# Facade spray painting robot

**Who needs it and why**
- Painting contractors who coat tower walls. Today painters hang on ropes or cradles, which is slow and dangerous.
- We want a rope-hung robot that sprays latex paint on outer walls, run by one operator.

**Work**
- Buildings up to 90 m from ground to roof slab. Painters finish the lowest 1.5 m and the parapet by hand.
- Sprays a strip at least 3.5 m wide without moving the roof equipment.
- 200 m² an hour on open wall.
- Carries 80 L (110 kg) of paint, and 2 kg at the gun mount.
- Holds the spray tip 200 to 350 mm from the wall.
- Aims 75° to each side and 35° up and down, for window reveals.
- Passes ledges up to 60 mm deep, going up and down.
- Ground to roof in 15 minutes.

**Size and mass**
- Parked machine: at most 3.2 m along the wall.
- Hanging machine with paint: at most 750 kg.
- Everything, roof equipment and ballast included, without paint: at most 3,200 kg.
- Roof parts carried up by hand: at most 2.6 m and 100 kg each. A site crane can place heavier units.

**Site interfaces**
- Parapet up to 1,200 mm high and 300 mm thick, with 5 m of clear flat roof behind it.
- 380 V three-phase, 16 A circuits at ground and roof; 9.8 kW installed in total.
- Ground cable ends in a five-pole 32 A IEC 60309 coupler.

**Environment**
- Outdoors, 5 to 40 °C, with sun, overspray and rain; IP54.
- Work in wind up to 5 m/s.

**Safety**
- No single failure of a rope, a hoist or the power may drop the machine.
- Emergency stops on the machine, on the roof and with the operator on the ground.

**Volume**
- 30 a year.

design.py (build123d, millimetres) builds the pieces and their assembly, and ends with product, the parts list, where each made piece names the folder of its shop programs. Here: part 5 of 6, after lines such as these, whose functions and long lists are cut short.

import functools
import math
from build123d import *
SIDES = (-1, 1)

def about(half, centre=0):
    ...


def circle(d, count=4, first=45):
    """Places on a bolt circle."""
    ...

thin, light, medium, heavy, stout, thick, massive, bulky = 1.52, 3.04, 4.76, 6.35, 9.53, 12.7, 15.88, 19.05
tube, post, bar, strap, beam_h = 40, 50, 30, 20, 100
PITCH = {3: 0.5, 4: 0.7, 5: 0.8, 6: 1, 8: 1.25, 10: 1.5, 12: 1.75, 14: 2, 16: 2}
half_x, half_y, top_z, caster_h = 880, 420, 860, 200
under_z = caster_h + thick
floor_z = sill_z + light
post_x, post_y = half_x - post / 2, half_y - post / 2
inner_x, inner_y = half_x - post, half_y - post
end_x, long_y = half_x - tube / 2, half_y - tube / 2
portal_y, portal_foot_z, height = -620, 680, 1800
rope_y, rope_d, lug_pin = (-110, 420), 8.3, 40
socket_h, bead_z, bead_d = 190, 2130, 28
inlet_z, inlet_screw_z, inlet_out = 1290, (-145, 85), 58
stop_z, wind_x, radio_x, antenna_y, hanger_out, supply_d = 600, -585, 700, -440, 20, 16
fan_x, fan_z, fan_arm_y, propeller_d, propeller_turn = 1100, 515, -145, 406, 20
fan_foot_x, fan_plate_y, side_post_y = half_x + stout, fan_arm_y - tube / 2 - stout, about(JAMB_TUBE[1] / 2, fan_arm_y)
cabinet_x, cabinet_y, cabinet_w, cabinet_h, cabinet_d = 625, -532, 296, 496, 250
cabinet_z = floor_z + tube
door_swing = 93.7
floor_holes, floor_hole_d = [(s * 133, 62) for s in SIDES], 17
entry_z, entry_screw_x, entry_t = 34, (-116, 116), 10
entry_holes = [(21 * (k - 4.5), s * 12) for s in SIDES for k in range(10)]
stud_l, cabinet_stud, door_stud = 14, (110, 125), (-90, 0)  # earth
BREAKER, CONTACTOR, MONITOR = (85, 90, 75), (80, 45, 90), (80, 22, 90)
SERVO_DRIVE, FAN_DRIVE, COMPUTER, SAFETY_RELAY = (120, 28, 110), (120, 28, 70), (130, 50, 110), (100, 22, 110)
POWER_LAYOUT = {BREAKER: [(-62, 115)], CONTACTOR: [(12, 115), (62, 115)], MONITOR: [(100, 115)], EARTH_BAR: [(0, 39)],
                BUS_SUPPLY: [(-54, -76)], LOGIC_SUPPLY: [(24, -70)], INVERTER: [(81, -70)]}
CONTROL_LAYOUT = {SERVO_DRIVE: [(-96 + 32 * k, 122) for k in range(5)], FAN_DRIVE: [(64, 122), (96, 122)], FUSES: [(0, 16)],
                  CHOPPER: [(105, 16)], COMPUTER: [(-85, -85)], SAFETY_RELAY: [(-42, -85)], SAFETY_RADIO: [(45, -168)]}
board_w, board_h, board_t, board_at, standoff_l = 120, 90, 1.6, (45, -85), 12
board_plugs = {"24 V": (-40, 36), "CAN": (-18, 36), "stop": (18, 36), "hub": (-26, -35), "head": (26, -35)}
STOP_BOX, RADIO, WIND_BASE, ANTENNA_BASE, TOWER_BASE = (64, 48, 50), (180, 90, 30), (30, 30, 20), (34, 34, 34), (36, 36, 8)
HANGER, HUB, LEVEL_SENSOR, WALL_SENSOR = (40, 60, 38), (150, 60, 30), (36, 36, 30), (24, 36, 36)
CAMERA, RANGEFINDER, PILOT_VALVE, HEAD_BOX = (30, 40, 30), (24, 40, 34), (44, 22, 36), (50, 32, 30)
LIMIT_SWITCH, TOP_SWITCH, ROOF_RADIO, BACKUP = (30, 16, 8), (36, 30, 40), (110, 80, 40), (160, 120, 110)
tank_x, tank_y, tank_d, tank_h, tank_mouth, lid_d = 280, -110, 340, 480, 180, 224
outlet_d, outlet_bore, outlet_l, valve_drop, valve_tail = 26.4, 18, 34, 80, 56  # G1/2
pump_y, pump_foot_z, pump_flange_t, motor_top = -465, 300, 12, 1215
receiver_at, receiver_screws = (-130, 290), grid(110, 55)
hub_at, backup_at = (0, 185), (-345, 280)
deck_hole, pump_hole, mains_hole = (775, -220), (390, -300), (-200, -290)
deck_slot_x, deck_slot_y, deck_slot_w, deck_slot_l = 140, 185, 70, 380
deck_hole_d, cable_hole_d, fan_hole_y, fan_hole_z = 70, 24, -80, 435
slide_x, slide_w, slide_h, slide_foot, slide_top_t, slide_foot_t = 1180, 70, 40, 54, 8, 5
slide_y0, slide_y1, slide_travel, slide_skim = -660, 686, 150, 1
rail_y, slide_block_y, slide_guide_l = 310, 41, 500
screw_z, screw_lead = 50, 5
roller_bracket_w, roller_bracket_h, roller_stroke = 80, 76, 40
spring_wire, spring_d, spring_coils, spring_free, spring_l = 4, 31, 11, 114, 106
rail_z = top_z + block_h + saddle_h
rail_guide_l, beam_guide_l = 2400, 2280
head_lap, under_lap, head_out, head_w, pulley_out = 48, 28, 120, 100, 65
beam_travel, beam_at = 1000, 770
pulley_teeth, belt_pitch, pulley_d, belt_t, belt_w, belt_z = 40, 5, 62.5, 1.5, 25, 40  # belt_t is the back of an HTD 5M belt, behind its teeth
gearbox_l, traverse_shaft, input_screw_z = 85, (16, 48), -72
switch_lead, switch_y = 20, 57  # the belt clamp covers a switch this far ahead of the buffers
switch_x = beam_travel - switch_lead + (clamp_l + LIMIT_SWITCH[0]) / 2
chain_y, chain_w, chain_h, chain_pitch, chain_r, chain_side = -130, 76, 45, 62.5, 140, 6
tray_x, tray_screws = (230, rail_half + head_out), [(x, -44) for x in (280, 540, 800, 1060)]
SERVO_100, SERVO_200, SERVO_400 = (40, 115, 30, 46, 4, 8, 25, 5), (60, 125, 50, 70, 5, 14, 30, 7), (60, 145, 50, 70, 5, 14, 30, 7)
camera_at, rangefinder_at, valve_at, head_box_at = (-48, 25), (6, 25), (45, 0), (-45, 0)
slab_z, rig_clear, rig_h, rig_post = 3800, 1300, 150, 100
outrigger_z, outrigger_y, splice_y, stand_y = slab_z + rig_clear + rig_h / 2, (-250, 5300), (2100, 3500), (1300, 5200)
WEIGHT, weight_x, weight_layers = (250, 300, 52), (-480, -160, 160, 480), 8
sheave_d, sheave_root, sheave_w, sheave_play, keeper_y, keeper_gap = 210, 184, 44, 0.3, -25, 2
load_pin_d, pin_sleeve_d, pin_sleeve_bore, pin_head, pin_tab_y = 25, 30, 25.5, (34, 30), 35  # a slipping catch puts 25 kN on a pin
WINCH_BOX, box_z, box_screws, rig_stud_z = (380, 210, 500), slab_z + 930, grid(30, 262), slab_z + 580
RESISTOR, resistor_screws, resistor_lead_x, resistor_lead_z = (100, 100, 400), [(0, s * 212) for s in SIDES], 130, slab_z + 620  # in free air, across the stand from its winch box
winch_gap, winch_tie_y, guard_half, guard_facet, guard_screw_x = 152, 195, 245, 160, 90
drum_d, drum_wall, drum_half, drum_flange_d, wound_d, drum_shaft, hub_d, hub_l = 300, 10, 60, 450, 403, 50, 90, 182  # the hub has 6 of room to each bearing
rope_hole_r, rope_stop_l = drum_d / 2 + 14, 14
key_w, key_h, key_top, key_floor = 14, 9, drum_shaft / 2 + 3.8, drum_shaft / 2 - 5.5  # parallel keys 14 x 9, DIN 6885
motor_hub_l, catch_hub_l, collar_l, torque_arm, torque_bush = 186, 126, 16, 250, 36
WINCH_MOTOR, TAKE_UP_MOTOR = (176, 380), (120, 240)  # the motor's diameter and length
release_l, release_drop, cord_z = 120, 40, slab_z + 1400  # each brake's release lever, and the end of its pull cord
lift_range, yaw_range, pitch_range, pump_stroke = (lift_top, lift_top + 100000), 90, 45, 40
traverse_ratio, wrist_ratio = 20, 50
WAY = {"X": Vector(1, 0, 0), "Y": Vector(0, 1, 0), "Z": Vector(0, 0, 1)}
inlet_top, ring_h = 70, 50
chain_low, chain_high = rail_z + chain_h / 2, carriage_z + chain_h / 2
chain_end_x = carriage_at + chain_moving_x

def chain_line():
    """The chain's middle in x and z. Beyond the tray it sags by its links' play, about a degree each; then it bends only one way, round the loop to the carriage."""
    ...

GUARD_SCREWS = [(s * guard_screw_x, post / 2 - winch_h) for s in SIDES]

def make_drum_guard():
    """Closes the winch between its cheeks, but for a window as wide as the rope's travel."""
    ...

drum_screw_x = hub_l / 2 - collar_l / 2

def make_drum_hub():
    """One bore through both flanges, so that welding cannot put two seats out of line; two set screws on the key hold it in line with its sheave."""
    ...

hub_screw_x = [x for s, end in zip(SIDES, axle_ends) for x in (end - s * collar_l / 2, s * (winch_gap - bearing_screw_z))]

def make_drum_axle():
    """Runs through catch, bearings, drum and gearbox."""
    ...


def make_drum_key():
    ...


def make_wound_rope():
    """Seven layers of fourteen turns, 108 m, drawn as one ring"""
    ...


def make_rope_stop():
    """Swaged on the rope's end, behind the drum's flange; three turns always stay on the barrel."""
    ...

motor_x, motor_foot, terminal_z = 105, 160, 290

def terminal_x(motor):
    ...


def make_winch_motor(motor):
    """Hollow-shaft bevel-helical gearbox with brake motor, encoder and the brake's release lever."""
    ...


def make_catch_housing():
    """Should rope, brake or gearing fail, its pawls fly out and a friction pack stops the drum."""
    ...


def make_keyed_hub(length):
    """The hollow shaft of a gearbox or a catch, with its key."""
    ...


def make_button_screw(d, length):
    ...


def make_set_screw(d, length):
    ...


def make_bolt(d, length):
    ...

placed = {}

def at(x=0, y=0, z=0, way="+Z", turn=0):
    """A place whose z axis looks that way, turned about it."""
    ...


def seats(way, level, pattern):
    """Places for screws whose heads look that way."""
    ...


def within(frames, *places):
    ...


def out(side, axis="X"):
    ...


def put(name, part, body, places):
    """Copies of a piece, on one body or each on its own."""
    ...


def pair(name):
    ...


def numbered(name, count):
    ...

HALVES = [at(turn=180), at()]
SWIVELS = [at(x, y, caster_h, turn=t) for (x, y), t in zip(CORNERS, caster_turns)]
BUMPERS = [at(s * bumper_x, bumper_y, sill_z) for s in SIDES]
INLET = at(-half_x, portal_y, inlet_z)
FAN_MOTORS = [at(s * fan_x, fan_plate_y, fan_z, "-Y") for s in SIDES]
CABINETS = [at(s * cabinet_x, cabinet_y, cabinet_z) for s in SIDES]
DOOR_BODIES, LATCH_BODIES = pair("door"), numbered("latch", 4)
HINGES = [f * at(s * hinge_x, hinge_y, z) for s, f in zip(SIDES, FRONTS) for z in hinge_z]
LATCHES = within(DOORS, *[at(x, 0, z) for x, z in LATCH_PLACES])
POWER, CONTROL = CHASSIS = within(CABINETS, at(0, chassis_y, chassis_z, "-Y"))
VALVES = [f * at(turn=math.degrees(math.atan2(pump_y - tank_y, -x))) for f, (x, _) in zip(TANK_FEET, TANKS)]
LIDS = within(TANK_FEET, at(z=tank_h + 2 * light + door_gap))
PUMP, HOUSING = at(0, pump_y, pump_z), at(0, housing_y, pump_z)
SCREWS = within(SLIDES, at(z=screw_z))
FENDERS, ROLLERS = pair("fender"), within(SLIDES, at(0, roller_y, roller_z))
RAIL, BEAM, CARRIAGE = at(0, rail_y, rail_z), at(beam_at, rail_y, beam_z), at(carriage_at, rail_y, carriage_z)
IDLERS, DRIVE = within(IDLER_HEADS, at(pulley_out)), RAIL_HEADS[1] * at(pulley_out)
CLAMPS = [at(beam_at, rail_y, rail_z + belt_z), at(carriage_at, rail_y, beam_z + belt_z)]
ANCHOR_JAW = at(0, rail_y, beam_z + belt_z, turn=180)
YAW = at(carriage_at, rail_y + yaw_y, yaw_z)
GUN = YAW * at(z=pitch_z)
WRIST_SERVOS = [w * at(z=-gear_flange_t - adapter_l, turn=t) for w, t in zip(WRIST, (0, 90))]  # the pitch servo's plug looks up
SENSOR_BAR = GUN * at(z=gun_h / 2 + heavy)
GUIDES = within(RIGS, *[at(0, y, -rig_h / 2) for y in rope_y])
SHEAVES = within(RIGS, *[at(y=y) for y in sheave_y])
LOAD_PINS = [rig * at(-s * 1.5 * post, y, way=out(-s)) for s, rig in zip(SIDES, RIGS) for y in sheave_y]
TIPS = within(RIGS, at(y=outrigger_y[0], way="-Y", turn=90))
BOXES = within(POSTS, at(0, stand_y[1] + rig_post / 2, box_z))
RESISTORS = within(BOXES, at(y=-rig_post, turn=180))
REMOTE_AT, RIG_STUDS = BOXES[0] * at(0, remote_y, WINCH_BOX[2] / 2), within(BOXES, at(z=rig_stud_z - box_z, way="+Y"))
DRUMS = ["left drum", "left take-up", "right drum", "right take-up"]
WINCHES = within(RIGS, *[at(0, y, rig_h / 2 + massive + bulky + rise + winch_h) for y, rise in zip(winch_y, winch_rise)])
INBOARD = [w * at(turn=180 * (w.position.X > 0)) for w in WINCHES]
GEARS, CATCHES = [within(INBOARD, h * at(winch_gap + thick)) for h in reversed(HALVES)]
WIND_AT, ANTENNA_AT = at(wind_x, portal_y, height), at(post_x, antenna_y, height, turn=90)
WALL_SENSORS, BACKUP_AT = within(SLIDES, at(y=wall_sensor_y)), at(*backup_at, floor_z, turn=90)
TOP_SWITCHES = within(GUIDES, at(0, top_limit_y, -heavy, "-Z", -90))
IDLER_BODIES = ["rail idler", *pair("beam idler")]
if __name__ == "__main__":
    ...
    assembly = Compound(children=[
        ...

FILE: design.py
        *put("Drum hub", make_drum_hub(), DRUMS, within(WINCHES, at(way="+X"))),  # Drum hub
        *put("Drum key", make_drum_key(), DRUMS, WINCHES),  # Drum key
        *put("Drum axle", make_drum_axle(), DRUMS, INBOARD),  # Drum axle
        *put("Wound rope", make_wound_rope(), DRUMS, WINCHES),  # Wound rope
        *put("Rope stop", make_rope_stop(), DRUMS, within(WINCHES, at(drum_half + stout, rope_hole_r, way="+X"))),  # Rope stop
        *put("Winch motor", make_winch_motor(WINCH_MOTOR), "roof", GEARS[::2]),  # Winch motor
        *put("Winch shaft", make_keyed_hub(motor_hub_l), DRUMS[::2], GEARS[::2]),  # Winch shaft
        *put("Take-up motor", make_winch_motor(TAKE_UP_MOTOR), "roof", GEARS[1::2]),  # Take-up motor
        *put("Take-up shaft", make_keyed_hub(motor_hub_l), DRUMS[1::2], GEARS[1::2]),  # Take-up shaft
        *put("Catch housing", make_catch_housing(), "roof", CATCHES),  # Catch housing
        *put("Catch hub", make_keyed_hub(catch_hub_l), DRUMS, CATCHES),  # Catch hub
        *put("Hub screw", make_set_screw(8, 10), DRUMS, within(INBOARD, *[at(x, 0, drum_shaft / 2 + 10) for x in hub_screw_x], *[at(s * drum_screw_x, 0, -key_floor - key_h - 10, "-Z") for s in SIDES])),  # Hub screw
        *put("Torque bolt", make_bolt(16, 50), "roof", within(INBOARD, *within(HALVES, at(winch_gap + thick + torque_bush, 0, -torque_arm, "+X")))),  # Torque bolt
        *put("Drum guard", make_drum_guard(), "roof", WINCHES),  # Drum guard
        *put("Guard screw", make_button_screw(4, 8), "roof", within(WINCHES, *within(HALVES, *seats("+Y", guard_half + thin, GUARD_SCREWS)))),  # Guard screw
    ])

    # ------------------------------------------------------------ what each piece is

    MAGENTA, CABINET_GREY, DUCT_GREY, DARK_GREY, RIG_GREY = "#d6307a paint", "#858c98 paint", "#9c9b9e paint", "#35343a paint", "#8f9498 paint"
    STEEL, STRONG_STEEL, SHEET_STEEL, STAINLESS = "mild steel S235", "structural steel S355", "steel DC01", "stainless steel 304"
    ALU, ALU_SHEET, ALU_PROFILE = "aluminium 6061-T6", "aluminium 5052-H32", "aluminium 6063-T6"

    def made(material, finish, *names):
        shared = {"Rig caster plate": "caster_plate", "Tie-back lug": "rope_lug", "Rail stop": "thrust_block", "Jack block": "thrust_block", "Motor cheek": "winch_cheek",
                  "Catch cheek": "winch_cheek", "Stand flange": "rig_flange", "Seat flange": "rig_flange", "Splice flange": "rig_flange"}
        return {n: {"folder": shared.get(n, n.lower().replace(" ", "_")), "material": material, "finish": finish} for n in names}

    def bought(title, *parts):
        """A unit and its parts, each as name, material, finish and grams."""
        entries = {}
        for name, material, finish, grams in parts:
            part = placed[name][0]["part"]
            threads = [{"male": False, "d": h["d"], "pitch": h["pitch"], "from": h["start"], "to": h["end"]} for h in part.holes if "pitch" in h]
            threads += [{"male": True, "d": d, "pitch": PITCH[d], "from": (0, 0, a), "to": (0, 0, b)} for d, a, b in getattr(part, "studs", [])]
            entries[name] = {"bought": title, "material": material, "finish": finish, "grams": grams, "threads": threads + getattr(part, "threads", [])}
        return entries

    def one(name, title, material, finish, grams):
        return bought(title, (name, material, finish, grams))

    BLOCK = ("guide block HGH20CA with double wipers", "steel", "steel", 300)
    BUFFER = ("polyurethane buffer 20 x 22 with M6 stud", "rubber", "black rubber", 14)
    STUD = ("weld stud M6 x 14 with earth lug and nut", "steel", "steel", 8)

    pieces = {
        # The two end frames with their portals and arms take the pull of a fall arrest
        **made(STRONG_STEEL, MAGENTA, "End sill", "End rail", "Corner post", "Main upright", "Inlet upright", "Outer upright", "Rung", "Brace", "Portal web", "Knee plate", "Gusset",
               "Side plate", "Side post", "Left arm", "Right arm"),
        **made(STEEL, MAGENTA, "Near sill", "Far sill", "Near rail", "Far rail", "Cross member", "Fan pad", "Caster plate", "Slide bearer", "Bumper arm", "Bumper sleeve",
               "Post cap", "Tube cap", "Jamb", "Cage post", "Cage bar", "Hood bar", "Cage stub", "Bay bar", "Floor", "Cabinet bearer", "Pump plate",
               "Portal beam", "Rope beam", "Arm cap", "Rope lug", "Tower bracket", "Housing foot"),
        **made(SHEET_STEEL, MAGENTA, "Housing wall", "Housing lid"),
        **made(ALU_SHEET, MAGENTA, "Deck", "Back panel"),
        **made(ALU_SHEET, DUCT_GREY, "Fan duct", "Fan grille"),
        **made(ALU_SHEET, "#6d6c72 paint", "End panel"),
        **made(STEEL, "black paint", "Fan foot", "Fan arm", "Fan plate"),
        **made(SHEET_STEEL, CABINET_GREY, "Cabinet shell", "Cabinet top", "Power door", "Door"),
        **made(STEEL, CABINET_GREY, "Cabinet bottom", "Cabinet front", "Chassis spacer"),
        **made("foam", "black rubber", "Door gasket", "Lid gasket"),
        **made(STAINLESS, DARK_GREY, "Tank shell", "Tank bottom", "Tank top"),
        **made(STAINLESS, "stainless steel", "Tank lid", "Idler axle", "Idler sleeve", "Idler spacer", "Float bush", "Slide shim", "Roller rod", "Roller spring"),
        **made(ALU_SHEET, "aluminium", "Screw cover", "Rain roof", "Pump hood", "Chain tray", "Sensor bar", "Power chassis", "Control chassis"),
        **made(ALU_PROFILE, "aluminium", "Slide beam", "Rail profile", "Beam profile"),
        **made(ALU, "aluminium", "Slide saddle", "Motor block", "End block", "Idler", "Beam saddle", "Belt clamp", "Belt anchor", "Belt jaw", "Carriage",
               "Wrist adapter", "Yaw foot", "Yaw cheek", "Gun mount", "Slide stop", "Rail stop", "Jack block", "Striker", "Rod guide"),
        **made(STEEL, "zinc steel", "Top plate", "Bearing plate", "Bottom plate", "Drive plate", "Pulley stub", "Roller bracket", "Roller skid", "Bearing retainer"),
        **made(STEEL, RIG_GREY, "Stand foot", "Stand", "Rear stand", "Stand flange", "Weight post", "Rig caster plate", "Outrigger", "Middle outrigger", "Rear outrigger", "Outrigger sleeve",
               "Seat flange", "Splice flange", "Tip plate", "Tie-back lug", "Rope guide", "Rope keeper", "Winch post", "Winch tie", "Motor cheek", "Catch cheek", "Drum pan",
               "Winch seat", "Winch foot", "Drum barrel", "End flange", "Drum hub"),
        **made(SHEET_STEEL, "yellow paint", "Drum guard"),
        **made("FR4", "green", "Interface board"),
        **one("Rope socket", "open wedge socket for 8 to 9 mm rope, with rope clip", "steel", "blackened steel", 900),
        **one("Socket bolt", "wedge socket's pin 16 x 32.5, ground shank, with M12 end and split-pin hole", "alloy steel 42CrMo4", "zinc steel", 110),
        "Split pin": one("Split pin", "split pin ISO 1234 3.2 x 20", STAINLESS, "stainless steel", 1.5)["Split pin"] | {"set": True},
        **one("Rope bead", "clamp-on stop ball 28 for 8 mm rope", "PA6", "black plastic", 15),
        **bought("swivel caster 150 x 40 with brake, 300 kg, holes 105 x 80", ("Caster top", "steel", "zinc steel", 700), ("Caster fork", "steel", DARK_GREY, 800), ("Caster wheel", "rubber", "#3c4450 plastic", 900)),
        **bought("stud-mounted buffer roller 90, M10", ("Bumper stud", "steel", "zinc steel", 170), ("Bumper roller", "rubber", "black rubber", 260)),
        **one("Bumper plug", "rubber end plug for tube 40 x 40 x 3", "rubber", "black rubber", 45),
        **one("Deck grommet", "rubber grommet 70 for 1.5 mm sheet", "rubber", "black rubber", 7),
        **one("Pump grommet", "rubber grommet 24 for 1.5 mm sheet", "rubber", "black rubber", 2),
        **one("Fan grommet", "rubber grommet 24 for 1.5 mm sheet", "rubber", "black rubber", 2),
        **one("Housing grommet", "rubber grommet 40 for 1.5 mm sheet", "rubber", "black rubber", 4),
        **one("Small grommet", "rubber grommet 17 for 3 mm sheet", "rubber", "black rubber", 1.5),
        **one("Slot trim", "rubber grommet strip for 1.5 mm sheet", "rubber", "black rubber", 25),
        **one("Frame stud", *STUD), **one("Cabinet stud", *STUD), **one("Door stud", *STUD), **one("Rig stud", *STUD),
        **one("Earth bar", "protective earth terminal bar, eight ways", "brass", "brass", 90),
        **one("Fuse block", "fuse block 48 V with return and earth bars, five fuses 15 A and two 25 A", "plastic", "dark grey plastic", 320),
        **one("Tank outlet", "weld socket G1/2 x 34", STAINLESS, DARK_GREY, 65),
        **one("Tank valve", "angle ball valve G1/2 with hose tail 13 and clip", STAINLESS, "stainless steel", 240),
        **one("Filler plug", "EPDM push-in plug 50", "rubber EPDM", "black rubber", 22),
        **one("Duct trim", "self-adhesive rubber edging 16 x 4", "rubber", "black rubber", 100),
        **bought("brushless outrunner motor 48 V 800 W, IP55", ("Fan motor", "aluminium", "black paint", 380), ("Fan rotor", "aluminium", "black paint", 240)),
        **one("Left propeller", "balanced carbon propeller 16 x 6, clockwise", "plastic", "black plastic", 55),
        **one("Right propeller", "balanced carbon propeller 16 x 6, anticlockwise", "plastic", "black plastic", 55),
        **one("Cable entry", "cable entry plate, 20 membranes with strain relief, IP66", "PA6", "black plastic", 110),
        **one("Air filter", "inlet louvre 120 with filter mat, IP54", "PA6", "black plastic", 90),
        **one("Cabinet fan", "axial fan 120 x 25, 24 V 6 W, 150 m3/h, with louvre, IP54", "PA6", "black plastic", 210),
        **one("Door handle", "bridge handle 94, M5", "PA6", "black plastic", 40),
        **one("Hinge pin", "weld-on lift-off hinge 10 x 60, the half with the pin", "steel", DARK_GREY, 26),
        **one("Hinge flag", "weld-on lift-off hinge 10 x 60, the half with the flag", "steel", DARK_GREY, 33),
        **bought("quarter-turn cam latch with key insert, detent and sealed flange, IP65", ("Latch case", "zinc", "black paint", 55), ("Latch cam", "steel", "blackened steel", 35)),
        **bought("isolator with overcurrent and residual-current trips and a rotary extension shaft, four poles, 400 V 16 A 30 mA",
                 ("Main breaker", "plastic", "white plastic", 620), ("Isolator shaft", "steel", "zinc steel", 50)),
        **bought("door-coupling rotary handle 48 with padlock eye and door interlock, IP65", ("Isolator plate", "PA6", "#d9d6b4 plastic", 30), ("Isolator handle", "PA6", "black plastic", 15)),
        **one("Contactor", "safety contactor 400 V 18 A, coil 24 V", "plastic", "dark grey plastic", 480),
        **one("Phase monitor", "phase monitor 400 V", "plastic", "light grey plastic", 130),
        **one("Bus supply", "power supply 400 V to 48 V 85 A with its own fan, fused and current-limited", "aluminium", "aluminium", 4000),
        **one("Logic supply", "power supply 400 V to 24 V 10 A, fused and current-limited", "aluminium", "aluminium", 750),
        **one("Backup supply", "uninterruptible supply 24 V 10 A with charger, fuse and lead-gel battery 4 Ah, IP65", "plastic", "dark grey plastic", 4000),
        **one("Pump inverter", "inverter 400 V 1.5 kW with its own fan, RS-485 and safe torque off", "plastic", "dark grey plastic", 1400),
        **one("Servo drive", "EtherCAT servo amplifier 48 V 12 A, 36 A peak, with brake output and safe torque off", "aluminium", "black paint", 420),
        **one("Fan drive", "brushless speed controller 48 V 30 A, CAN with switchable terminator", "aluminium", "black paint", 260),
        **one("Computer", "industrial computer 24 V 30 W with EtherCAT, two PoE Ethernet ports, CAN, RS-485 and tilt sensor", "aluminium", "aluminium", 900),
        **one("Safety relay", "two-channel safety relay 24 V, four safety outputs", "plastic", "yellow plastic", 200),
        **one("Safety radio", "safety radio transceiver 24 V, PL d, with two stop inputs and two stop outputs", "plastic", "yellow plastic", 260),
        **one("Brake chopper", "brake chopper 48 V with resistor 50 W", "aluminium", "aluminium", 180),
        **one("Level sensor", "ultrasonic level sensor 24 V", "plastic", "black plastic", 70),
        **bought("airless piston pump 200 bar 3 L/min with geared motor 400 V 1.5 kW", ("Pump body", "steel", "stainless steel", 19000), ("Pump motor", "aluminium", "black paint", 9000), ("Pump rod", "steel", "chrome", 1300)),
        **bought("paint filter 250 bar with pressure sensor, relief valve, normally open dump valve 24 V and hand prime valve",
                 ("Filter manifold", "steel", "stainless steel", 3200), ("Prime lever", "plastic", "black plastic", 20)),
        **one("Compressor", "oil-free compressor 400 V 550 W 8 bar with pressure switch and thermal cut-out", "aluminium", "aluminium", 8500),
        **one("Air receiver", "air receiver 4 L 10 bar with regulator and safety valve", "steel", "dark grey paint", 4200),
        **one("Sensor hub", "sensor distribution box 24 V, ten M12 sockets", "plastic", "black plastic", 320),
        **one("Mains inlet", "IEC 60309 wall inlet 32 A, five poles, IP67", "PA6", "#24568f plastic", 480),
        **bought("IEC 60309 coupler 32 A, five poles, IP67", ("Mains ring", "PA6", "light grey plastic", 150), ("Mains coupler", "PA6", "#24568f plastic", 380)),
        **bought("signal tower 24 V 5 W, three lamps and buzzer", ("Tower base", "plastic", "white plastic", 220), ("Tower lamps", "PC", "#b99a90 plastic", 180)),
        **bought("emergency stop station, two channels, IP65", ("Stop box", "plastic", "dark grey plastic", 140), ("Stop button", "plastic", "red plastic", 25)),
        **one("Cable hanger", "strain-relief cable cleat 16, 2 kN", "aluminium", "zinc steel", 190),
        **one("Radio", "outdoor wireless bridge 24 V", "plastic", "white plastic", 450),
        **one("Antenna", "whip antenna for the safety radio", "plastic", "black plastic", 70),
        **bought("cup anemometer 24 V", ("Anemometer", "plastic", "black plastic", 110), ("Wind cups", "plastic", "black plastic", 40)),
        **one("Slide guide", f"profile guide HGR20 x {slide_guide_l}, chrome-plated", "steel", "steel", 1105),
        **one("Rail guide", f"profile guide HGR20 x {rail_guide_l}, chrome-plated", "steel", "steel", 5300),
        **one("Beam guide", f"profile guide HGR20 x {beam_guide_l}, chrome-plated", "steel", "steel", 5040),
        **one("Slide block", *BLOCK), **one("Beam block", *BLOCK), **one("Carriage block", *BLOCK),
        **one("Slide buffer", *BUFFER), **one("Rail buffer", *BUFFER),
        **one("Limit switch", "flat inductive switch 24 V, 5 mm on any metal, IP67", "PBT", "black plastic", 25),
        **one("Top switch", "hoist limit switch 24 V with hanging weight, IP67", "steel", "yellow paint", 1900),
        **bought("angular-contact ball bearing 7001, sealed, 12 x 28 x 8", ("Fixed outer ring", "steel", "steel", 15), ("Fixed inner ring", "steel", "steel", 7)),
        **{name: {"bought": "BEARING 6000"} for name in ("Free outer ring", "Free inner ring")},
        **{name: {"bought": "BEARING 6001"} for name in ("Idler outer ring", "Idler inner ring")},
        **bought("ball screw SFU1605 x 1255, chrome-plated, with wipers", ("Ball screw", "steel", "steel", 1750), ("Ball nut", "steel", "steel", 190)),
        **one("Locknut", "hexagon bearing locknut M12 x 1 with radial lock", "steel", "blackened steel", 20),
        **one("Coupling", "beam coupling 30 x 40, bores 14 and 10", "aluminium", "aluminium", 60),
        **bought("servo motor 48 V 200 W 0.64 N m with brake and absolute encoder", ("Slide servo", "aluminium", "#6f7378 paint", 1050), ("Slide rotor", "steel", "steel", 300)),
        **bought("servo motor 48 V 400 W 1.27 N m with brake and absolute encoder", ("Traverse servo", "aluminium", "black paint", 1350), ("Traverse rotor", "steel", "steel", 400)),
        **bought("servo motor 48 V 100 W 0.32 N m with brake and absolute encoder", ("Wrist servo", "aluminium", "#c9cacc paint", 540), ("Wrist rotor", "steel", "steel", 130)),
        **bought("rigid caster 100 x 30", ("Roller fork", "steel", "zinc steel", 420), ("Wall roller", "rubber", "grey rubber", 280)),
        **one("Rod bush", "polymer plain bush 20 x 23 x 25", "acetal (POM)", "grey plastic", 3.5),
        **one("Rod washer", "large washer ISO 7093 M10", STAINLESS, "stainless steel", 12),
        **one("Wall sensor", "laser distance sensor 24 V, 2 m, with air-purged hood", "plastic", "light grey plastic", 70),
        **bought("planetary gearbox 20:1, frame 60, shaft 16 x 48 on tapered rollers, 3200 N radial", ("Gearbox", "aluminium", "aluminium", 750), ("Gearbox output", "steel", "steel", 330), ("Gearbox input", "steel", "steel", 100)),
        **one("Drive pulley", "timing pulley 40 teeth 5M x 25, bore 16 with keyway, four M5 on 36", "steel", "blackened steel", 740),
        **bought("self-aligning flange bearing KFL001, bore 12", ("Stub bearing", "zinc", "zinc steel", 55), ("Stub ring", "steel", "steel", 20)),
        **one("Rail belt", "steel-cord timing belt 5M x 25, 5460 long", "rubber", "black rubber", 600),
        **one("Beam belt", "steel-cord timing belt 5M x 25, 5220 long", "rubber", "black rubber", 575),
        **one("Drag chain", "cable drag chain 76 x 45, R140, self-supporting to 2.3 m, with end brackets", "PA6", "black plastic", 3600),
        **one("Pilot valve", "3/2 solenoid valve 24 V 3 W", "aluminium", "aluminium", 130),
        **one("Head box", "sensor distribution box 24 V, four M8 sockets", "plastic", "dark grey plastic", 70),
        **bought("strain wave gear unit, size 14, 50:1, 7 N m, with crossed-roller bearing and lip seal", ("Wrist gear", "steel", "steel", 330), ("Wrist output", "steel", "steel", 140), ("Wave generator", "steel", "steel", 45)),
        **bought("automatic airless spray gun 250 bar with 0.38 mm tip and guard", ("Spray gun", "steel", "stainless steel", 820), ("Tip guard", "plastic", "orange plastic", 60)),
        **one("Camera", "PoE Ethernet camera with air-purged hood, IP67", "aluminium", "black paint", 105),
        **one("Rangefinder", "laser rangefinder 24 V with air-purged hood, IP67", "plastic", "dark grey plastic", 75),
        **bought("wire rope sheave 210 on two sealed ball bearings, bore 25", ("Sheave hub", "steel", "steel", 380), ("Sheave", "steel", "zinc steel", 4900)),
        **one("Load pin", "load pin 25 x 150, 30 kN, two channels 24 V, IP67", STAINLESS, "stainless steel", 820),
        **bought("swivel caster 150 x 40 with brake and swivel lock, polyurethane on cast iron, 600 kg, holes 105 x 80",
                 ("Rig caster top", "steel", "zinc steel", 700), ("Rig caster fork", "steel", "zinc steel", 1100), ("Rig caster wheel", "cast iron", DARK_GREY, 2300)),
        **one("Counterweight", "counterweight 25 kg for suspension rigs", "cast iron", DARK_GREY, 25000),
        **bought("levelling screw jack 50 kN, Tr40 x 7, with swivel pad 110, holes 105 x 80", ("Rig jack", "steel", "zinc steel", 3300), ("Rig jack foot", "steel", "zinc steel", 3000)),
        **one("Fairlead", "bell-mouthed rope guide bush for 8 to 10 mm wire rope, oil-filled polyamide, with two-hole flange", "PA6", "black plastic", 40),
        **bought("hoist control box 400 V 2 kW with safety relay, contactors, two inverters, rope monitor, keyed recovery mode with hold-to-run buttons and emergency stop, IP65",
                 ("Winch box", "steel", "light grey paint", 17000), ("Winch stop", "plastic", "red plastic", 25)),
        **one("Braking resistor", "braking resistor 400 ohm 1 kW for a 400 V inverter, IP65, with thermal switch, earth terminal and perforated touch guard", "steel", "zinc steel", 4000),
        **one("Roof safety radio", "outdoor safety radio transceiver 24 V, PL d, with its own antenna, two stop inputs and two stop outputs", "plastic", "yellow plastic", 380),
        **one("Roof radio", "outdoor wireless bridge 24 V", "plastic", "white plastic", 350),
        **bought("hand-held safety radio transmitter with emergency stop and its own battery, PL d", ("Remote", "plastic", "yellow plastic", 550), ("Remote stop", "plastic", "red plastic", 25)),
        **bought("self-aligning flange bearing UCF210, bore 50", ("Drum bearing", "cast iron", "#3d5a78 paint", 2100), ("Drum ring", "steel", "steel", 400)),
        **one("Drum axle", "keyed shaft 50 h9 x 641, keyway DIN 6885", "steel C45", "steel", 9500),
        **one("Drum key", "parallel key DIN 6885 B 14 x 9 x 180", "steel C45", "steel", 178),
        **one("Wound rope", "galvanised wire rope 8.3, 4 x 31 SW, 54 kN, 108 m", "steel", "zinc steel", 28000),
        **one("Rope stop", "swaged stop for 8 mm rope", "steel", "zinc steel", 28),
        **bought("hollow-shaft bevel-helical geared brake motor 400 V 1.5 kW, 160:1, bore 50, with torque arm, absolute encoder, hand release and descent governor",
                 ("Winch motor", "cast iron", "#3d5a78 paint", 72000), ("Winch shaft", "steel", "steel", 2800)),
        **bought("hollow-shaft bevel-helical geared torque motor 400 V 180 W, 100 N m, bore 50, with torque arm, absolute encoder, brake and hand release",
                 ("Take-up motor", "cast iron", "#3d5a78 paint", 30000), ("Take-up shaft", "steel", "steel", 2800)),
        # Four times the 720 N m that a full drum holds at rest, and above the winch's peak
        **bought("damped centrifugal overspeed catch 3000 N m, bore 50, with torque arm and cut-out switch", ("Catch housing", "cast iron", "#3d5a78 paint", 32000), ("Catch hub", "steel", "steel", 1900)),
        **{name: one(name, copies[0]["part"].rivet, STAINLESS, "stainless steel", round(copies[0]["part"].volume * 0.008, 1))[name] | {"set": True}
           for name, copies in placed.items() if hasattr(copies[0]["part"], "rivet")},

        # Screws without a lock nut are set with medium threadlocker
        **{name: {"bought": copies[0]["part"].standard, "material": STAINLESS, "finish": "stainless steel"} for name, copies in placed.items() if hasattr(copies[0]["part"], "standard")},
    }

    # ------------------------------------------------------------ joins

    def copies(*names, share=(0, 1)):
        """All copies of these pieces, or the k-th of n equal shares of each."""
        k, n = share
        return [c for name in names for c in placed[name][k * len(placed[name]) // n:(k + 1) * len(placed[name]) // n]]

    def names(*pieces, share=(0, 1)):
        return [c["name"] for c in copies(*pieces, share=share)]

    solids = {c["name"]: s for c, s in zip(copies(*placed), assembly.children)}

    @functools.cache
    def room(copy):
        box = solids[copy].bounding_box(optimal=False)
        return list(zip(box.min, box.max))

    def touch(a, b):
        near = all(u[0] < v[1] + 1 and v[0] < u[1] + 1 for u, v in zip(room(a), room(b)))
        return near and solids[a].distance_to(solids[b]) < 0.3

    def joined(how, name, *others):
        return [[a, b, how] for a in names(name) for b in names(*others) if (a < b or b not in names(name)) and touch(a, b)]

    welded = functools.partial(joined, "weld")
    pressed = functools.partial(joined, "press")
    riveted = functools.partial(joined, "stake")
    LONG_TUBES, UPRIGHTS = ("Near sill", "Far sill", "Near rail", "Far rail"), ("Main upright", "Inlet upright", "Outer upright")
    ARMS = ("Left arm", "Right arm")

    joins = [
        # MAG fillets on the frames, TIG on sheet
        *welded("Main upright", *LONG_TUBES, "End sill", "End rail", "Slide bearer", "Bumper arm", "Caster plate", "Gusset", "Side plate"),
        *welded("Corner post", *LONG_TUBES, "End sill", "End rail", "Slide bearer", "Caster plate"),
        *welded("Cross member", *LONG_TUBES), *welded("Floor", "Near sill", "Far sill", "End sill", "Cabinet bearer"),
        *welded("Side plate", "End sill", "End rail"), *welded("Side post", "End sill", "End rail", "Side plate", "Fan pad"), *welded("Gusset", "End rail"),
        *welded("Rung", *UPRIGHTS), *welded("Brace", *UPRIGHTS), *welded("Portal web", "Rung", *UPRIGHTS), *welded("Knee plate", "Rope beam", *UPRIGHTS),
        *welded("Post cap", "Corner post", *UPRIGHTS), *welded("Tube cap", "Slide bearer"), *welded("Bumper sleeve", "Bumper arm"),
        *welded("Jamb", *LONG_TUBES, "Bay bar"), *welded("Cage post", "Cage stub", "Cage bar", "Hood bar"),
        *welded("Cage stub", *LONG_TUBES, "Bay bar"), *welded("Pump plate", "Near rail", "Cage bar", "Cross member"),
        *[j for name in ("Portal beam", "Arm cap", "Rope lug", "Knee plate", *UPRIGHTS) for j in welded(name, *ARMS)],
        *welded("Fan arm", "Fan foot", "Fan plate"), *welded("Fan grille", "Fan duct"),
        *welded("Cabinet shell", "Cabinet bottom", "Cabinet top", "Cabinet front", "Chassis spacer"), *welded("Cabinet front", "Cabinet bottom", "Cabinet top"),
        *welded("Tank shell", "Tank bottom", "Tank top"), *welded("Tank outlet", "Tank bottom"),
        *welded("Housing wall", "Housing wall", "Housing foot", "Housing lid"),
        *welded("Hinge pin", "Cabinet shell"), *welded("Hinge flag", "Power door", "Door"), *welded("Roller skid", "Roller bracket"),
        *welded("Stand foot", "Stand", "Rear stand", "Weight post", "Rig caster plate"), *welded("Stand flange", "Stand", "Rear stand"),
        *welded("Outrigger", "Outrigger sleeve", "Seat flange", "Splice flange", "Tip plate", "Rope guide", "Rope keeper"),
        *welded("Middle outrigger", "Splice flange"), *welded("Rear outrigger", "Seat flange", "Splice flange", "Tie-back lug", "Winch seat"), *welded("Winch foot", "Winch post", "Winch tie"),
        *welded("Winch tie", "Winch post", "Motor cheek", "Catch cheek", "Drum pan"), *welded("End flange", "Drum barrel", "Drum hub"),
        *welded("Frame stud", "Floor"), *welded("Cabinet stud", "Cabinet bottom"), *welded("Door stud", "Power door", "Door"), *welded("Rig stud", "Rear stand"),
        *riveted("Panel nut", *LONG_TUBES), *riveted("Duct nut", "End sill", "End rail"), *riveted("Bearer nut", "Slide bearer", "Cabinet bearer"),
        *riveted("Floor", "Floor nut", "Hub nut"), *riveted("Hood nut", "Hood bar"),
        *riveted("Lid nut", "Tank top"), *riveted("Level nut", "Tank lid"), *riveted("Tray nut", "Chain tray"), *riveted("Split pin", "Socket bolt"),
        *joined("linked", "Wound rope", "Drum barrel"), *joined("crimp", "Rope stop", "Wound rope"), *joined("glue", "Duct trim", "Fan duct"), *joined("glue", "Door gasket", "Cabinet front"),
        *pressed("Bumper plug", "Bumper arm"), *pressed("Filler plug", "Tank lid"), *pressed("Standoff", "Control chassis"), *pressed("Rod bush", "Rod guide"), *pressed("Prime lever", "Filter manifold"),
        *pressed("Fixed outer ring", "Motor block"), *pressed("Free outer ring", "End block"), *pressed("Idler outer ring", "Idler"), *pressed("Slide beam", "Guide pin", "Block pin"),
        *pressed("Free inner ring", "Ball screw"),  # a sliding fit on the journal; its balls keep the ring in place
        *pressed("Mains ring", "Mains inlet"),  # plugged in and locked by its bayonet ring
        *joined("rests", "Counterweight", "Stand foot"), *joined("rests", "Remote", "Winch box"),
        *[[upper, lower, "rests"] for lower, upper in zip(names("Counterweight"), names("Counterweight")[len(weight_x):])],
    ]

    # ------------------------------------------------------------ axes

    def heading(way):
        return tuple(WAY[way[1]] * (1 if way[0] == "+" else -1))

    def spot(place, x=0, y=0, z=0):
        return tuple((place * Location((x, y, z))).position)

    def joint(name, kind, on, moves, place, way, **more):
        return {"name": name, "type": kind, "on": on, "moves": moves, "at": spot(place), "axis": heading(way), **more}

    def spinner(name, on, place, way, **more):
        return joint(name, "hinge", on, name, place, way, **more)

    lift_ratio, pulley_ratio = math.radians(wound_d / 2), -360 / (pulley_teeth * belt_pitch)
    beam_range = (-beam_travel - beam_at, beam_travel - beam_at)

    joints = [
        joint("left winch", "hinge", "roof", "left drum", WINCHES[0], "+X", range=[end / lift_ratio for end in lift_range]),
        joint("right winch", "hinge", "roof", "right drum", WINCHES[2], "+X"),
        *[spinner(name, "roof", place, "+X") for name, place in zip(DRUMS[1::2], WINCHES[1::2])],
        # The frame hangs on the two outer ropes, over its centre of mass, and leans up to 4 degrees as the rail and the supply cable shift that centre;
        # the gun's pitch and the approach make that good. The wall-side ropes are safety ropes, which their own drums keep just taut.
        joint("lift", "cord", "roof", "frame", GUIDES[0] * at(z=-heavy / 2), "-Z", range=lift_range),
        joint("approach", "slide", "frame", "rail", RAIL, "+Y", range=about(slide_travel)),
        joint("traverse", "slide", "rail", "beam", BEAM, "+X", range=beam_range),
        joint("carriage", "slide", "beam", "carriage", CARRIAGE, "+X", range=beam_range),
        joint("yaw", "hinge", "carriage", "wrist", YAW, "+Z", range=about(yaw_range)),
        joint("pitch", "hinge", "wrist", "gun", GUN, "+X", range=about(pitch_range)),
        joint("pump", "slide", "frame", "piston", PUMP, "+Z", range=about(pump_stroke / 2)),
        *[spinner(name, "frame", place, "+Y") for name, place in zip(pair("fan") + pair("screw"), FAN_MOTORS + SCREWS)],
        spinner("pulley", "rail", DRIVE, "+Z"), spinner("traverse rotor", "rail", DRIVE, "+Z"),
        *[spinner(name, on, place, "+Z") for name, on, place in zip(IDLER_BODIES, ("rail", "beam", "beam"), IDLERS)],
        spinner("yaw rotor", "carriage", YAW, "+Z"), spinner("pitch rotor", "wrist", GUN, "+X"),
        *[spinner(name, "roof", place, "+X") for name, place in zip(numbered("sheave", 4), SHEAVES)],
        *[spinner(name, "frame", place, "+Z") for name, place in zip(numbered("fork", 4) + pair("bumper") + ["cups"], SWIVELS + BUMPERS + [WIND_AT])],
        *[spinner(c["body"], fork, c["place"], "+Y") | {"axis": tuple(c["place"].y_axis.direction)} for c, fork in zip(placed["Caster wheel"], numbered("fork", 4))],
        *[joint(name, "slide", "frame", name, place, "-Y", range=(0, roller_stroke)) for name, place in zip(FENDERS, ROLLERS)],
        *[spinner(c["body"], fender, c["place"], "+X") for c, fender in zip(placed["Wall roller"], FENDERS)],
        # Each door opens until it meets its bumper's rubber roller
        *[spinner(name, "frame", HINGES[2 * k], out(s, "Z"), range=(0, door_swing), after=dict.fromkeys(LATCH_BODIES[2 * k:2 * k + 2], 90), lifts_off=True,
                  holds_by=[f"Latch cam-{2 * k + 1}", f"Cabinet front-{k + 1}"]) for k, (s, name) in enumerate(zip(SIDES, DOOR_BODIES))],
        *[spinner(name, DOOR_BODIES[k // 2], LATCHES[k], "-Y", range=(0, 90), holds_by=[f"Latch cam-{k + 1}", f"Latch case-{k + 1}"]) for k, name in enumerate(LATCH_BODIES)],
    ]

    stops = [
        {"joint": "approach", "at": -slide_travel, "between": ["Slide saddle-1", "Slide buffer-1"]},
        {"joint": "approach", "at": slide_travel, "between": ["Slide saddle-1", "Slide buffer-3"]},
        {"joint": "traverse", "at": beam_range[0], "between": ["Striker-1", "Rail buffer-1"]},
        {"joint": "traverse", "at": beam_range[1], "between": ["Striker-2", "Rail buffer-2"]},
        *[{"joint": name, "at": 0, "between": [f"Rod washer-{2 * k + 1}", f"Rod guide-{2 * k + 1}"]} for k, name in enumerate(FENDERS)],
        *[{"joint": name, "at": roller_stroke, "between": [f"Roller bracket-{k}", f"Slide beam-{k}"]} for k, name in enumerate(FENDERS, 1)],
        *[{"joint": name, "at": door_swing, "between": [door, f"Bumper roller-{k}"]} for k, (name, door) in enumerate(zip(DOOR_BODIES, ("Power door-1", "Door-1")), 1)],
    ]

    springs = [
        {"copy": c["name"], "from": ["frame", spot(c["place"])], "to": [FENDERS[k // 2], spot(c["place"], z=spring_l)]} for k, c in enumerate(placed["Roller spring"])
    ]

    def by_cable(follows, drive, ratio):
        return {"follows": follows, "drive": drive, "ratio": ratio, "cable": True}

    def by_unit(follows, drive, ratio, *between):
        return {"follows": follows, "drive": drive, "ratio": ratio, "between": list(between), "unit": True}

    couples = [
        {"follows": "lift", "drive": "left winch", "ratio": lift_ratio, "drum": "Wound rope-1"},  # as on the full drum; the bare one winds a quarter less
        by_cable("right winch", "lift", 1 / lift_ratio),  # each winch has its own motor, and the tilt sensor keeps them in step
        *[by_cable(name, "lift", 1 / lift_ratio) for name in pair("take-up")],
        *[by_unit(name, "approach", -360 / screw_lead, f"Ball screw-{k}", f"Ball nut-{k}") for k, name in enumerate(pair("screw"), 1)],
        # The belts pull by their steel cords. The upper one is anchored to the rail, so the carriage goes twice as far as the beam
        by_cable("pulley", "traverse", pulley_ratio), by_cable("carriage", "traverse", 1), by_cable("right beam idler", "carriage", pulley_ratio),
        {"follows": "rail idler", "drive": "pulley", "between": ["Idler-1", "Drive pulley-1"], "belt": "Rail belt-1"},
        {"follows": "left beam idler", "drive": "right beam idler", "between": ["Idler-2", "Idler-3"], "belt": "Beam belt-1"},
        by_unit("traverse rotor", "pulley", traverse_ratio, "Gearbox input-1", "Gearbox output-1"),
        by_unit("yaw rotor", "yaw", -wrist_ratio, "Wave generator-1", "Wrist output-1"),
        by_unit("pitch rotor", "pitch", -wrist_ratio, "Wave generator-2", "Wrist output-2"),
    ]

    def drive(name, fixed, moving, k, rated, peak, speed, brake=True):
        return {"joint": name, "by": [f"{fixed}-{k}", f"{moving}-{k}"], "rated": rated, "peak": peak, "speed": speed, "brake": brake}

    drives = [
        *[drive(name, "Winch motor", "Winch shaft", k, 1540, 2300, 52) for k, name in enumerate(pair("winch"), 1)],
        *[drive(name, "Take-up motor", "Take-up shaft", k, 100, 150, 80) for k, name in enumerate(pair("take-up"), 1)],  # the rope's own weight and 100 N more
        # The two slide servos run in step; the left one is rated at the slide, the right one at its screw
        drive("approach", "Slide servo", "Slide rotor", 1, 720, 2100, 100),
        drive("right screw", "Slide servo", "Slide rotor", 2, 0.64, 1.9, 7200),
        drive("traverse", "Traverse servo", "Traverse rotor", 1, 720, 1400, 500),
        *[drive(name, "Wrist servo", "Wrist rotor", k, 7, 23, 90) for k, name in enumerate(("yaw", "pitch"), 1)],  # what the gear bears
        *[drive(name, "Fan motor", "Fan rotor", k, 1, 1.5, 45600, False) for k, name in enumerate(pair("fan"), 1)],
        drive("pump", "Pump motor", "Pump rod", 1, 8000, 9500, 150, False),  # a crank inside the pump works the rod
    ]


    def run(d, *corners, body="frame"):
        """Straight legs, joined by bends of a little over three diameters."""
        points = [Vector(c) for c in corners]
        legs = [(b - a).normalized() for a, b in zip(points, points[1:])]
        way = [(points[0], legs[0])]
        for p, m, n in zip(points[1:], legs, legs[1:]):
            reach = 3.2 * d * math.tan(math.radians(m.get_angle(n)) / 2)
            way += [(p - m * reach, m), (p + n * reach, n)] if reach > 0.5 else []
        return [[body, tuple(p), tuple(m)] for p, m in [*way, (points[-1], legs[-1])]]

    def past(body, p, way):
        return [[body, tuple(p), heading(way) if isinstance(way, str) else tuple(Vector(way).normalized())]]

    def cable(d, through, finish="black rubber"):
        return {"d": d, "finish": finish, "through": through}

    def lead(d, *corners, finish="black rubber", body="frame"):
        return cable(d, run(d, *corners, body=body), finish)

    def terminal(size, k=0, end=-1, aside=0):
        chassis_at, layout = (POWER, POWER_LAYOUT) if size in POWER_LAYOUT else (CONTROL, CONTROL_LAYOUT)
        u, v = layout[size][k]
        return spot(chassis_at, u + aside, v + end * (size[0] / 2 - 10), size[2] - 8)

    def board_plug(k):
        return spot(CONTROL, board_at[0] + board_plugs[k][0], board_at[1] + board_plugs[k][1], standoff_l - medium + board_t)

    wire_y, lane_z = cabinet_y + 48, 430

    def jumper(a, b, d=6):
        return lead(d, a, (a[0], wire_y + 12, a[2]), (b[0], wire_y + 12, b[2]), b)

    def outlet(end, hole, y, z=None):
        """From a terminal, out through a hole of the cabinet's entry plate, back to y and up to z."""
        x, _, low = spot(CABINETS[end[0] > 0], entry_holes[hole][0], 0, entry_z + entry_holes[hole][1])
        front = wire_y - 2 * hole
        return [end, (end[0], front, end[2]), (x, front, low), (x, y, low), *([(x, y, z)] if z else [])]

    def through_floor(end, k, hole, z):
        """From a terminal, down through a grommet in a cabinet's floor, to z."""
        x, y, _ = spot(CABINETS[k], *floor_holes[hole])
        return [end, (end[0], y - 20, end[2]), (x, y - 20, cabinet_z + 90), (x, y, cabinet_z + 45), (x, y, z)]

    def under_sill(end, k):
        """Out of a cabinet's floor, round a drip loop and up under the near sill."""
        way = through_floor(end, k, 1 - k, under_z - 45)
        return way + [(way[-1][0] - SIDES[k] * x, -long_y - 12, z) for x, z in ((40, under_z - 45), (110, under_z - 5))]

    def lane(n):
        """Across the body, behind the tanks."""
        return tank_y + tank_d / 2 + 14 + 13 * n

    def riser(s, k, top, bottom):
        """Up through a hole of the deck."""
        u, v = circle(40, 6, 0)[k]
        return [(s * (deck_hole[0] + u), deck_hole[1] + v, z) for z in (bottom, top)]

    def to_riser(end, hole, s, k, top, n=0):
        low, high = riser(s, k, top, lane_z)
        return outlet(end, hole, lane(n), lane_z) + [(low[0], lane(n), lane_z), low, high] if s < 0 else outlet(end, hole, -150 + 10 * k, 520 + 20 * k) + riser(s, k, top, 620 + 20 * k)

    def hub_plug(k, z):
        x, y = hub_at[0] - 54 + 27 * (k // 2), hub_at[1] + 14 * SIDES[k % 2]
        return [(x, y, floor_z + HUB[2]), (x, y, z)]

    def hub_riser(plug, s, k, top):
        z, y = 470 + 12 * plug, lane(plug / 2)
        (x, _, _), _ = way = hub_plug(plug, z)
        low, high = riser(s, k, top, z)
        return way + [(x, y, z), (low[0], y, z), low, high]

    # The lines to the rail hang in a loop under the deck's slot; those to the carriage go on through the drag chain
    hang_x, hang_z, chain_at = 330, 700, rail_y + chain_y

    def to_hanger(end, hole, y):
        return outlet(end, hole, y, hang_z + 60) + [(hang_x, y, hang_z + 60), (hang_x, y, hang_z)]

    def bight(y):
        """Slack for the approach."""
        return past("frame", ((hang_x + deck_slot_x) / 2, y, hang_z - 110), "-X")

    def through_chain(d, y, corners, *on_carriage):
        line = chain_line()
        places = [(line.position_at(t), line.tangent_at(t)) for t in (0.53, 0.66, 0.73, 0.79, 0.85)]
        return (run(d, *corners) + bight(y) + run(d, (deck_slot_x, y, top_z - 40), (deck_slot_x, y, chain_low), (tray_x[1], y, chain_low), body="rail")
                + [step for p, way in places for step in past("beam", (p.X, y, p.Y), (way.X, 0, way.Y))]
                + run(d, (chain_end_x + 60, y, chain_high), *on_carriage, body="carriage"))

    def on_carriage(x, y, z=chain_h / 2):
        return spot(CARRIAGE, x, y, z)

    def bow(*places):
        """Slack for the wrist: each line rises behind the pitch servo's sweep, arches over it and comes down near the yaw axis. Places over the carriage, each with its heading."""
        return [step for k, (*p, way) in enumerate(places) for step in past("wrist" if k else "carriage", on_carriage(*p), way)]

    def rising(d, x, y):
        """From the back of the pilot valve or the head box: flat under the pitch servo's sweep, then up."""
        return run(d, on_carriage(x, y), on_carriage(x, riser_y), on_carriage(x, riser_y, riser_z), body="carriage")

    def plugged(place, size):
        """Straight into the back of a sensor on the gun."""
        return [step for y in (-20, 0) for step in past("gun", spot(SENSOR_BAR * at(*place), 0, y - size[1] / 2, size[2] / 2), "+Y")]

    def servo_plug(place, sizes):
        return spot(place, 0, sizes[0] / 2 + 12, 27.5 - sizes[1])

    def rope(n):
        """Off the top of the pack, over the sheave and plumb down to the socket."""
        drum, wheel, y = WINCHES[n].position, SHEAVES[n].position, rope_y[n % 2]
        span, pack_r, r = drum - wheel, (wound_d + rope_d) / 2, (sheave_root + rope_d) / 2
        slope = math.atan2(span.Z, span.Y) + math.asin((pack_r - r) / span.length)
        up, way = Vector(0, -math.sin(slope), math.cos(slope)), Vector(0, -math.cos(slope), -math.sin(slope))
        return cable(rope_d, past(DRUMS[n], drum + up * pack_r, way) + past("roof", drum + up * pack_r + way * wound_d, way) + past("roof", wheel + up * r, way)
                     + past("roof", (wheel.X, y, outrigger_z), "-Z") + past("roof", (wheel.X, y, outrigger_z - (rig_h + heavy) / 2), "-Z")
                     + past("frame", (wheel.X, y, bead_z), "-Z") + past("frame", (wheel.X, y, height + lug_pin + socket_h), "-Z"), "zinc steel")

    def belt_cord(stage, half, body, wheel_body, far, near=None):
        """The steel cords of a belt, from its clamp on the far run and round both pulleys."""
        r, x = (pulley_d + belt_t) / 2, half + pulley_out
        right, left = [past(body, spot(stage, s * x, s * r, belt_z), out(s)) + past(apex, spot(stage, s * (x + r), 0, belt_z), out(-s, "Y"))
                       + past(body, spot(stage, s * x, -s * r, belt_z), out(-s)) for s, apex in ((1, wheel_body), (-1, body))]
        clamp = past(far, spot(CLAMPS[far == "carriage"], y=r), "+X")
        return cable(1, clamp + right + (past(near, spot(ANCHOR_JAW, y=r), "-X") if near else []) + left + clamp, "steel")

    hanger_y, coupler = portal_y - post / 2 - hanger_out, spot(INLET, -inlet_out, 0, inlet_top + ring_h + 205)
    mains_x, riser_y, riser_z = coupler[0], -95, 130
    paint_y, sensor_y, air_y, camera_y, pitch_y, yaw_y_line, traverse_y = [chain_at + y for y in (-25, -14, -6, 1, 10, 20, 32)]
    filter_out, valve_z, level_z = floor_z + 45, floor_z + 470, LIDS[0].position.Z + light + LEVEL_SENSOR[2] / 2
    yaw_plug, pitch_plug = [servo_plug(place, SERVO_100) for place in WRIST_SERVOS]
    traverse_plug = servo_plug(DRIVE * at(z=-heavy - gearbox_l, turn=-90), SERVO_400)
    head_top = on_carriage(head_box_at[0] + 16, 0, HEAD_BOX[2])
    EARTH, AIR = "#7fb23a plastic", "blue plastic"

    def nipple(place, size):
        """Where the air enters a lens's hood."""
        return spot(place, 0, size[1] / 2 + 4, size[2] + 4)

    camera_nipple, rangefinder_nipple = nipple(SENSOR_BAR * at(*camera_at), CAMERA), nipple(SENSOR_BAR * at(*rangefinder_at), RANGEFINDER)

    def each_side(k, s):
        slide_plug = servo_plug(SCREWS[k] * at(y=slide_y0, way="+Y", turn=180), SERVO_200)
        x, beside, fan_hole = s * slide_x, s * (slide_x - slide_foot - 8), (s * (inner_x - 30), fan_hole_y, fan_hole_z)
        servo_way, sensor_way = to_riser(terminal(SERVO_DRIVE, k, 1), 6 + 12 * k, s, 4, top_z + 32, 4), hub_riser(9 * k, s, 0, top_z + 22)
        fan_way = outlet(terminal(FAN_DRIVE, k, 1), 5, lane(3), lane_z) + [(fan_hole[0], lane(3), lane_z), fan_hole] if s < 0 else outlet(terminal(FAN_DRIVE, k, 1), 19, fan_hole_y, fan_hole_z)
        stop_x, stop_y = s * (inner_x - 26), -half_y - STOP_BOX[2] / 2
        stop_way = through_floor((terminal(CONTACTOR, aside=18), terminal(SAFETY_RELAY))[k], k, k, floor_z + 12)
        low, high = riser(s, 1, top_z + 22, valve_z)
        purge_way = [(receiver_at[0] + s * 4, y, valve_z) for y in (receiver_at[1] - 17, lane(1))] + [(low[0], lane(1), valve_z), low, high]

        def to_wall(way, z, end):
            """Off the deck, along the slide and down on to the wall sensor."""
            y = way[-1][1]
            return [*way, (s * (half_x + 30), y, top_z + 22), (s * (half_x + 80), y, z), (beside, y, z), (beside, end[1], z), (beside, end[1], end[2] + 20), (x, end[1], end[2] + 20), end]

        return [
            lead(8, *servo_way, (beside, servo_way[-1][1], top_z + 32), (beside, slide_y0 + 60, top_z + 32), (beside, slide_plug[1], slide_plug[2] + 32), (x, slide_plug[1], slide_plug[2] + 32), slide_plug),
            lead(5, *to_wall(sensor_way, top_z - 28, spot(WALL_SENSORS[k], z=WALL_SENSOR[2]))),
            lead(4, *to_wall(purge_way, top_z - 35, nipple(WALL_SENSORS[k], WALL_SENSOR)), finish=AIR),
            lead(8, *fan_way, (s * (fan_x - 130), *fan_hole[1:]), (s * fan_x, fan_arm_y + 40, fan_z - 60), (s * fan_x, fan_arm_y + 40, fan_z), (s * fan_x, fan_plate_y, fan_z)),
            lead(6, *stop_way, (stop_x, stop_y, floor_z + 12), (stop_x, stop_y, stop_z), (s * (post_x - STOP_BOX[1] / 2), stop_y, stop_z)),
            lead(5, *hub_plug(4 + k, level_z), (hub_plug(4, 0)[0][0], lane(-3), level_z), (s * tank_x, lane(-3), level_z), (s * tank_x, tank_y + LEVEL_SENSOR[1] / 2, level_z)),
            # The two suction hoses meet in a tee on the pump's foot valve
            lead(18, spot(VALVES[k], valve_tail, 0, -valve_drop), (s * 9, pump_y, floor_z - valve_drop), (s * 9, pump_y, pump_foot_z), finish="grey rubber"),
            cable(5, run(5, *hub_plug(6 + k, hang_z + 90), (hang_x + s * 10, traverse_y, hang_z + 90), (hang_x + s * 10, traverse_y, hang_z)) + bight(traverse_y)
                  + run(5, (deck_slot_x + s * 20, traverse_y, top_z - 40), (deck_slot_x + s * 20, traverse_y, top_z + 35), (deck_slot_x + s * 20, rail_y + 90, top_z + 35),
                        (deck_slot_x + s * 20, rail_y + 90, rail_z + 9), (deck_slot_x + s * 20, rail_y + 35, rail_z + 9), (s * switch_x, rail_y + 30, rail_z + 9),
                        (s * switch_x, rail_y + switch_y - LIMIT_SWITCH[1] / 2, rail_z + 9), body="rail")),
        ]

    def under_box(k, x, y, z=box_z - WINCH_BOX[2] / 2):
        return (*spot(BOXES[k], x, y)[:2], z)

    def each_outrigger(k, s):
        """Leads along its inner and outer side, one above another, and down into the winch box."""
        own = (2 * k, 2 * k + 1)

        def to_box(d, side, level, *corners):
            x, y, z = s * (post_x + side * 125), outrigger_y[1] + 70 + level, outrigger_z + level
            last = corners[-1]
            turn = [(*last[:2], z), (x, last[1], z)] if abs(last[0] - s * post_x) > 125 else [(x, *last[1:]), (x, last[1], z)]
            return lead(d, *corners, *turn[:1 + (math.dist(*turn) > 1)], (x, y, z), (x, y, box_z + WINCH_BOX[2] / 2), body="roof")

        def pull_cord(n, motor):
            top = spot(GEARS[n], motor_x, motor[0] / 2 + release_l, motor_foot + motor[1] - release_drop)
            return lead(6, top, (*top[:2], cord_z), finish="red plastic", body="roof")

        def resistor_lead():
            x, y, z = spot(RESISTORS[k], 0, RESISTOR[1] / 2, -RESISTOR[2] / 2)
            gland = under_box(k, s * resistor_lead_x, WINCH_BOX[1] / 2)
            return lead(8, (x, y, z), (x, y, resistor_lead_z), (gland[0], y, resistor_lead_z), (*gland[:2], resistor_lead_z), gland, body="roof")

        return [
            *[rope(n) for n in own], *[pull_cord(n, motor) for n, motor in zip(own, (WINCH_MOTOR, TAKE_UP_MOTOR))],
            *[to_box(d, -1, level, *[spot(GEARS[n], terminal_x(motor) + x, 0, terminal_z) for x in (0, 50)])
              for n, motor, d, level in zip(own, (WINCH_MOTOR, TAKE_UP_MOTOR), (14, 10), (40, 20))],
            *[to_box(5, -1, level, spot(LOAD_PINS[n], z=pin_head[1])) for n, level in zip(own, (-40, 0))],
            *[to_box(5, 1, level, *[spot(CATCHES[n], x, 0, z) for x, z in ((60, 165), (60, 195), (170, 195))]) for n, level in zip(own, (28, 16))],
            *[to_box(5, 1, level, spot(TOP_SWITCHES[n], 0, s * TOP_SWITCH[1] / 2, 25)) for n, level in zip(own, (-28, -40))],
            to_box(6, 1, 0, spot(TIPS[k], 0, s * ROOF_RADIO[1] / -2, medium + ROOF_RADIO[2] / 2)),
            lead(4, under_box(k, s * 70, 60), under_box(k, s * 70, 60, rig_stud_z), spot(RIG_STUDS[k], z=60), spot(RIG_STUDS[k], z=stud_l), finish=EARTH, body="roof"),
            resistor_lead(),
        ]
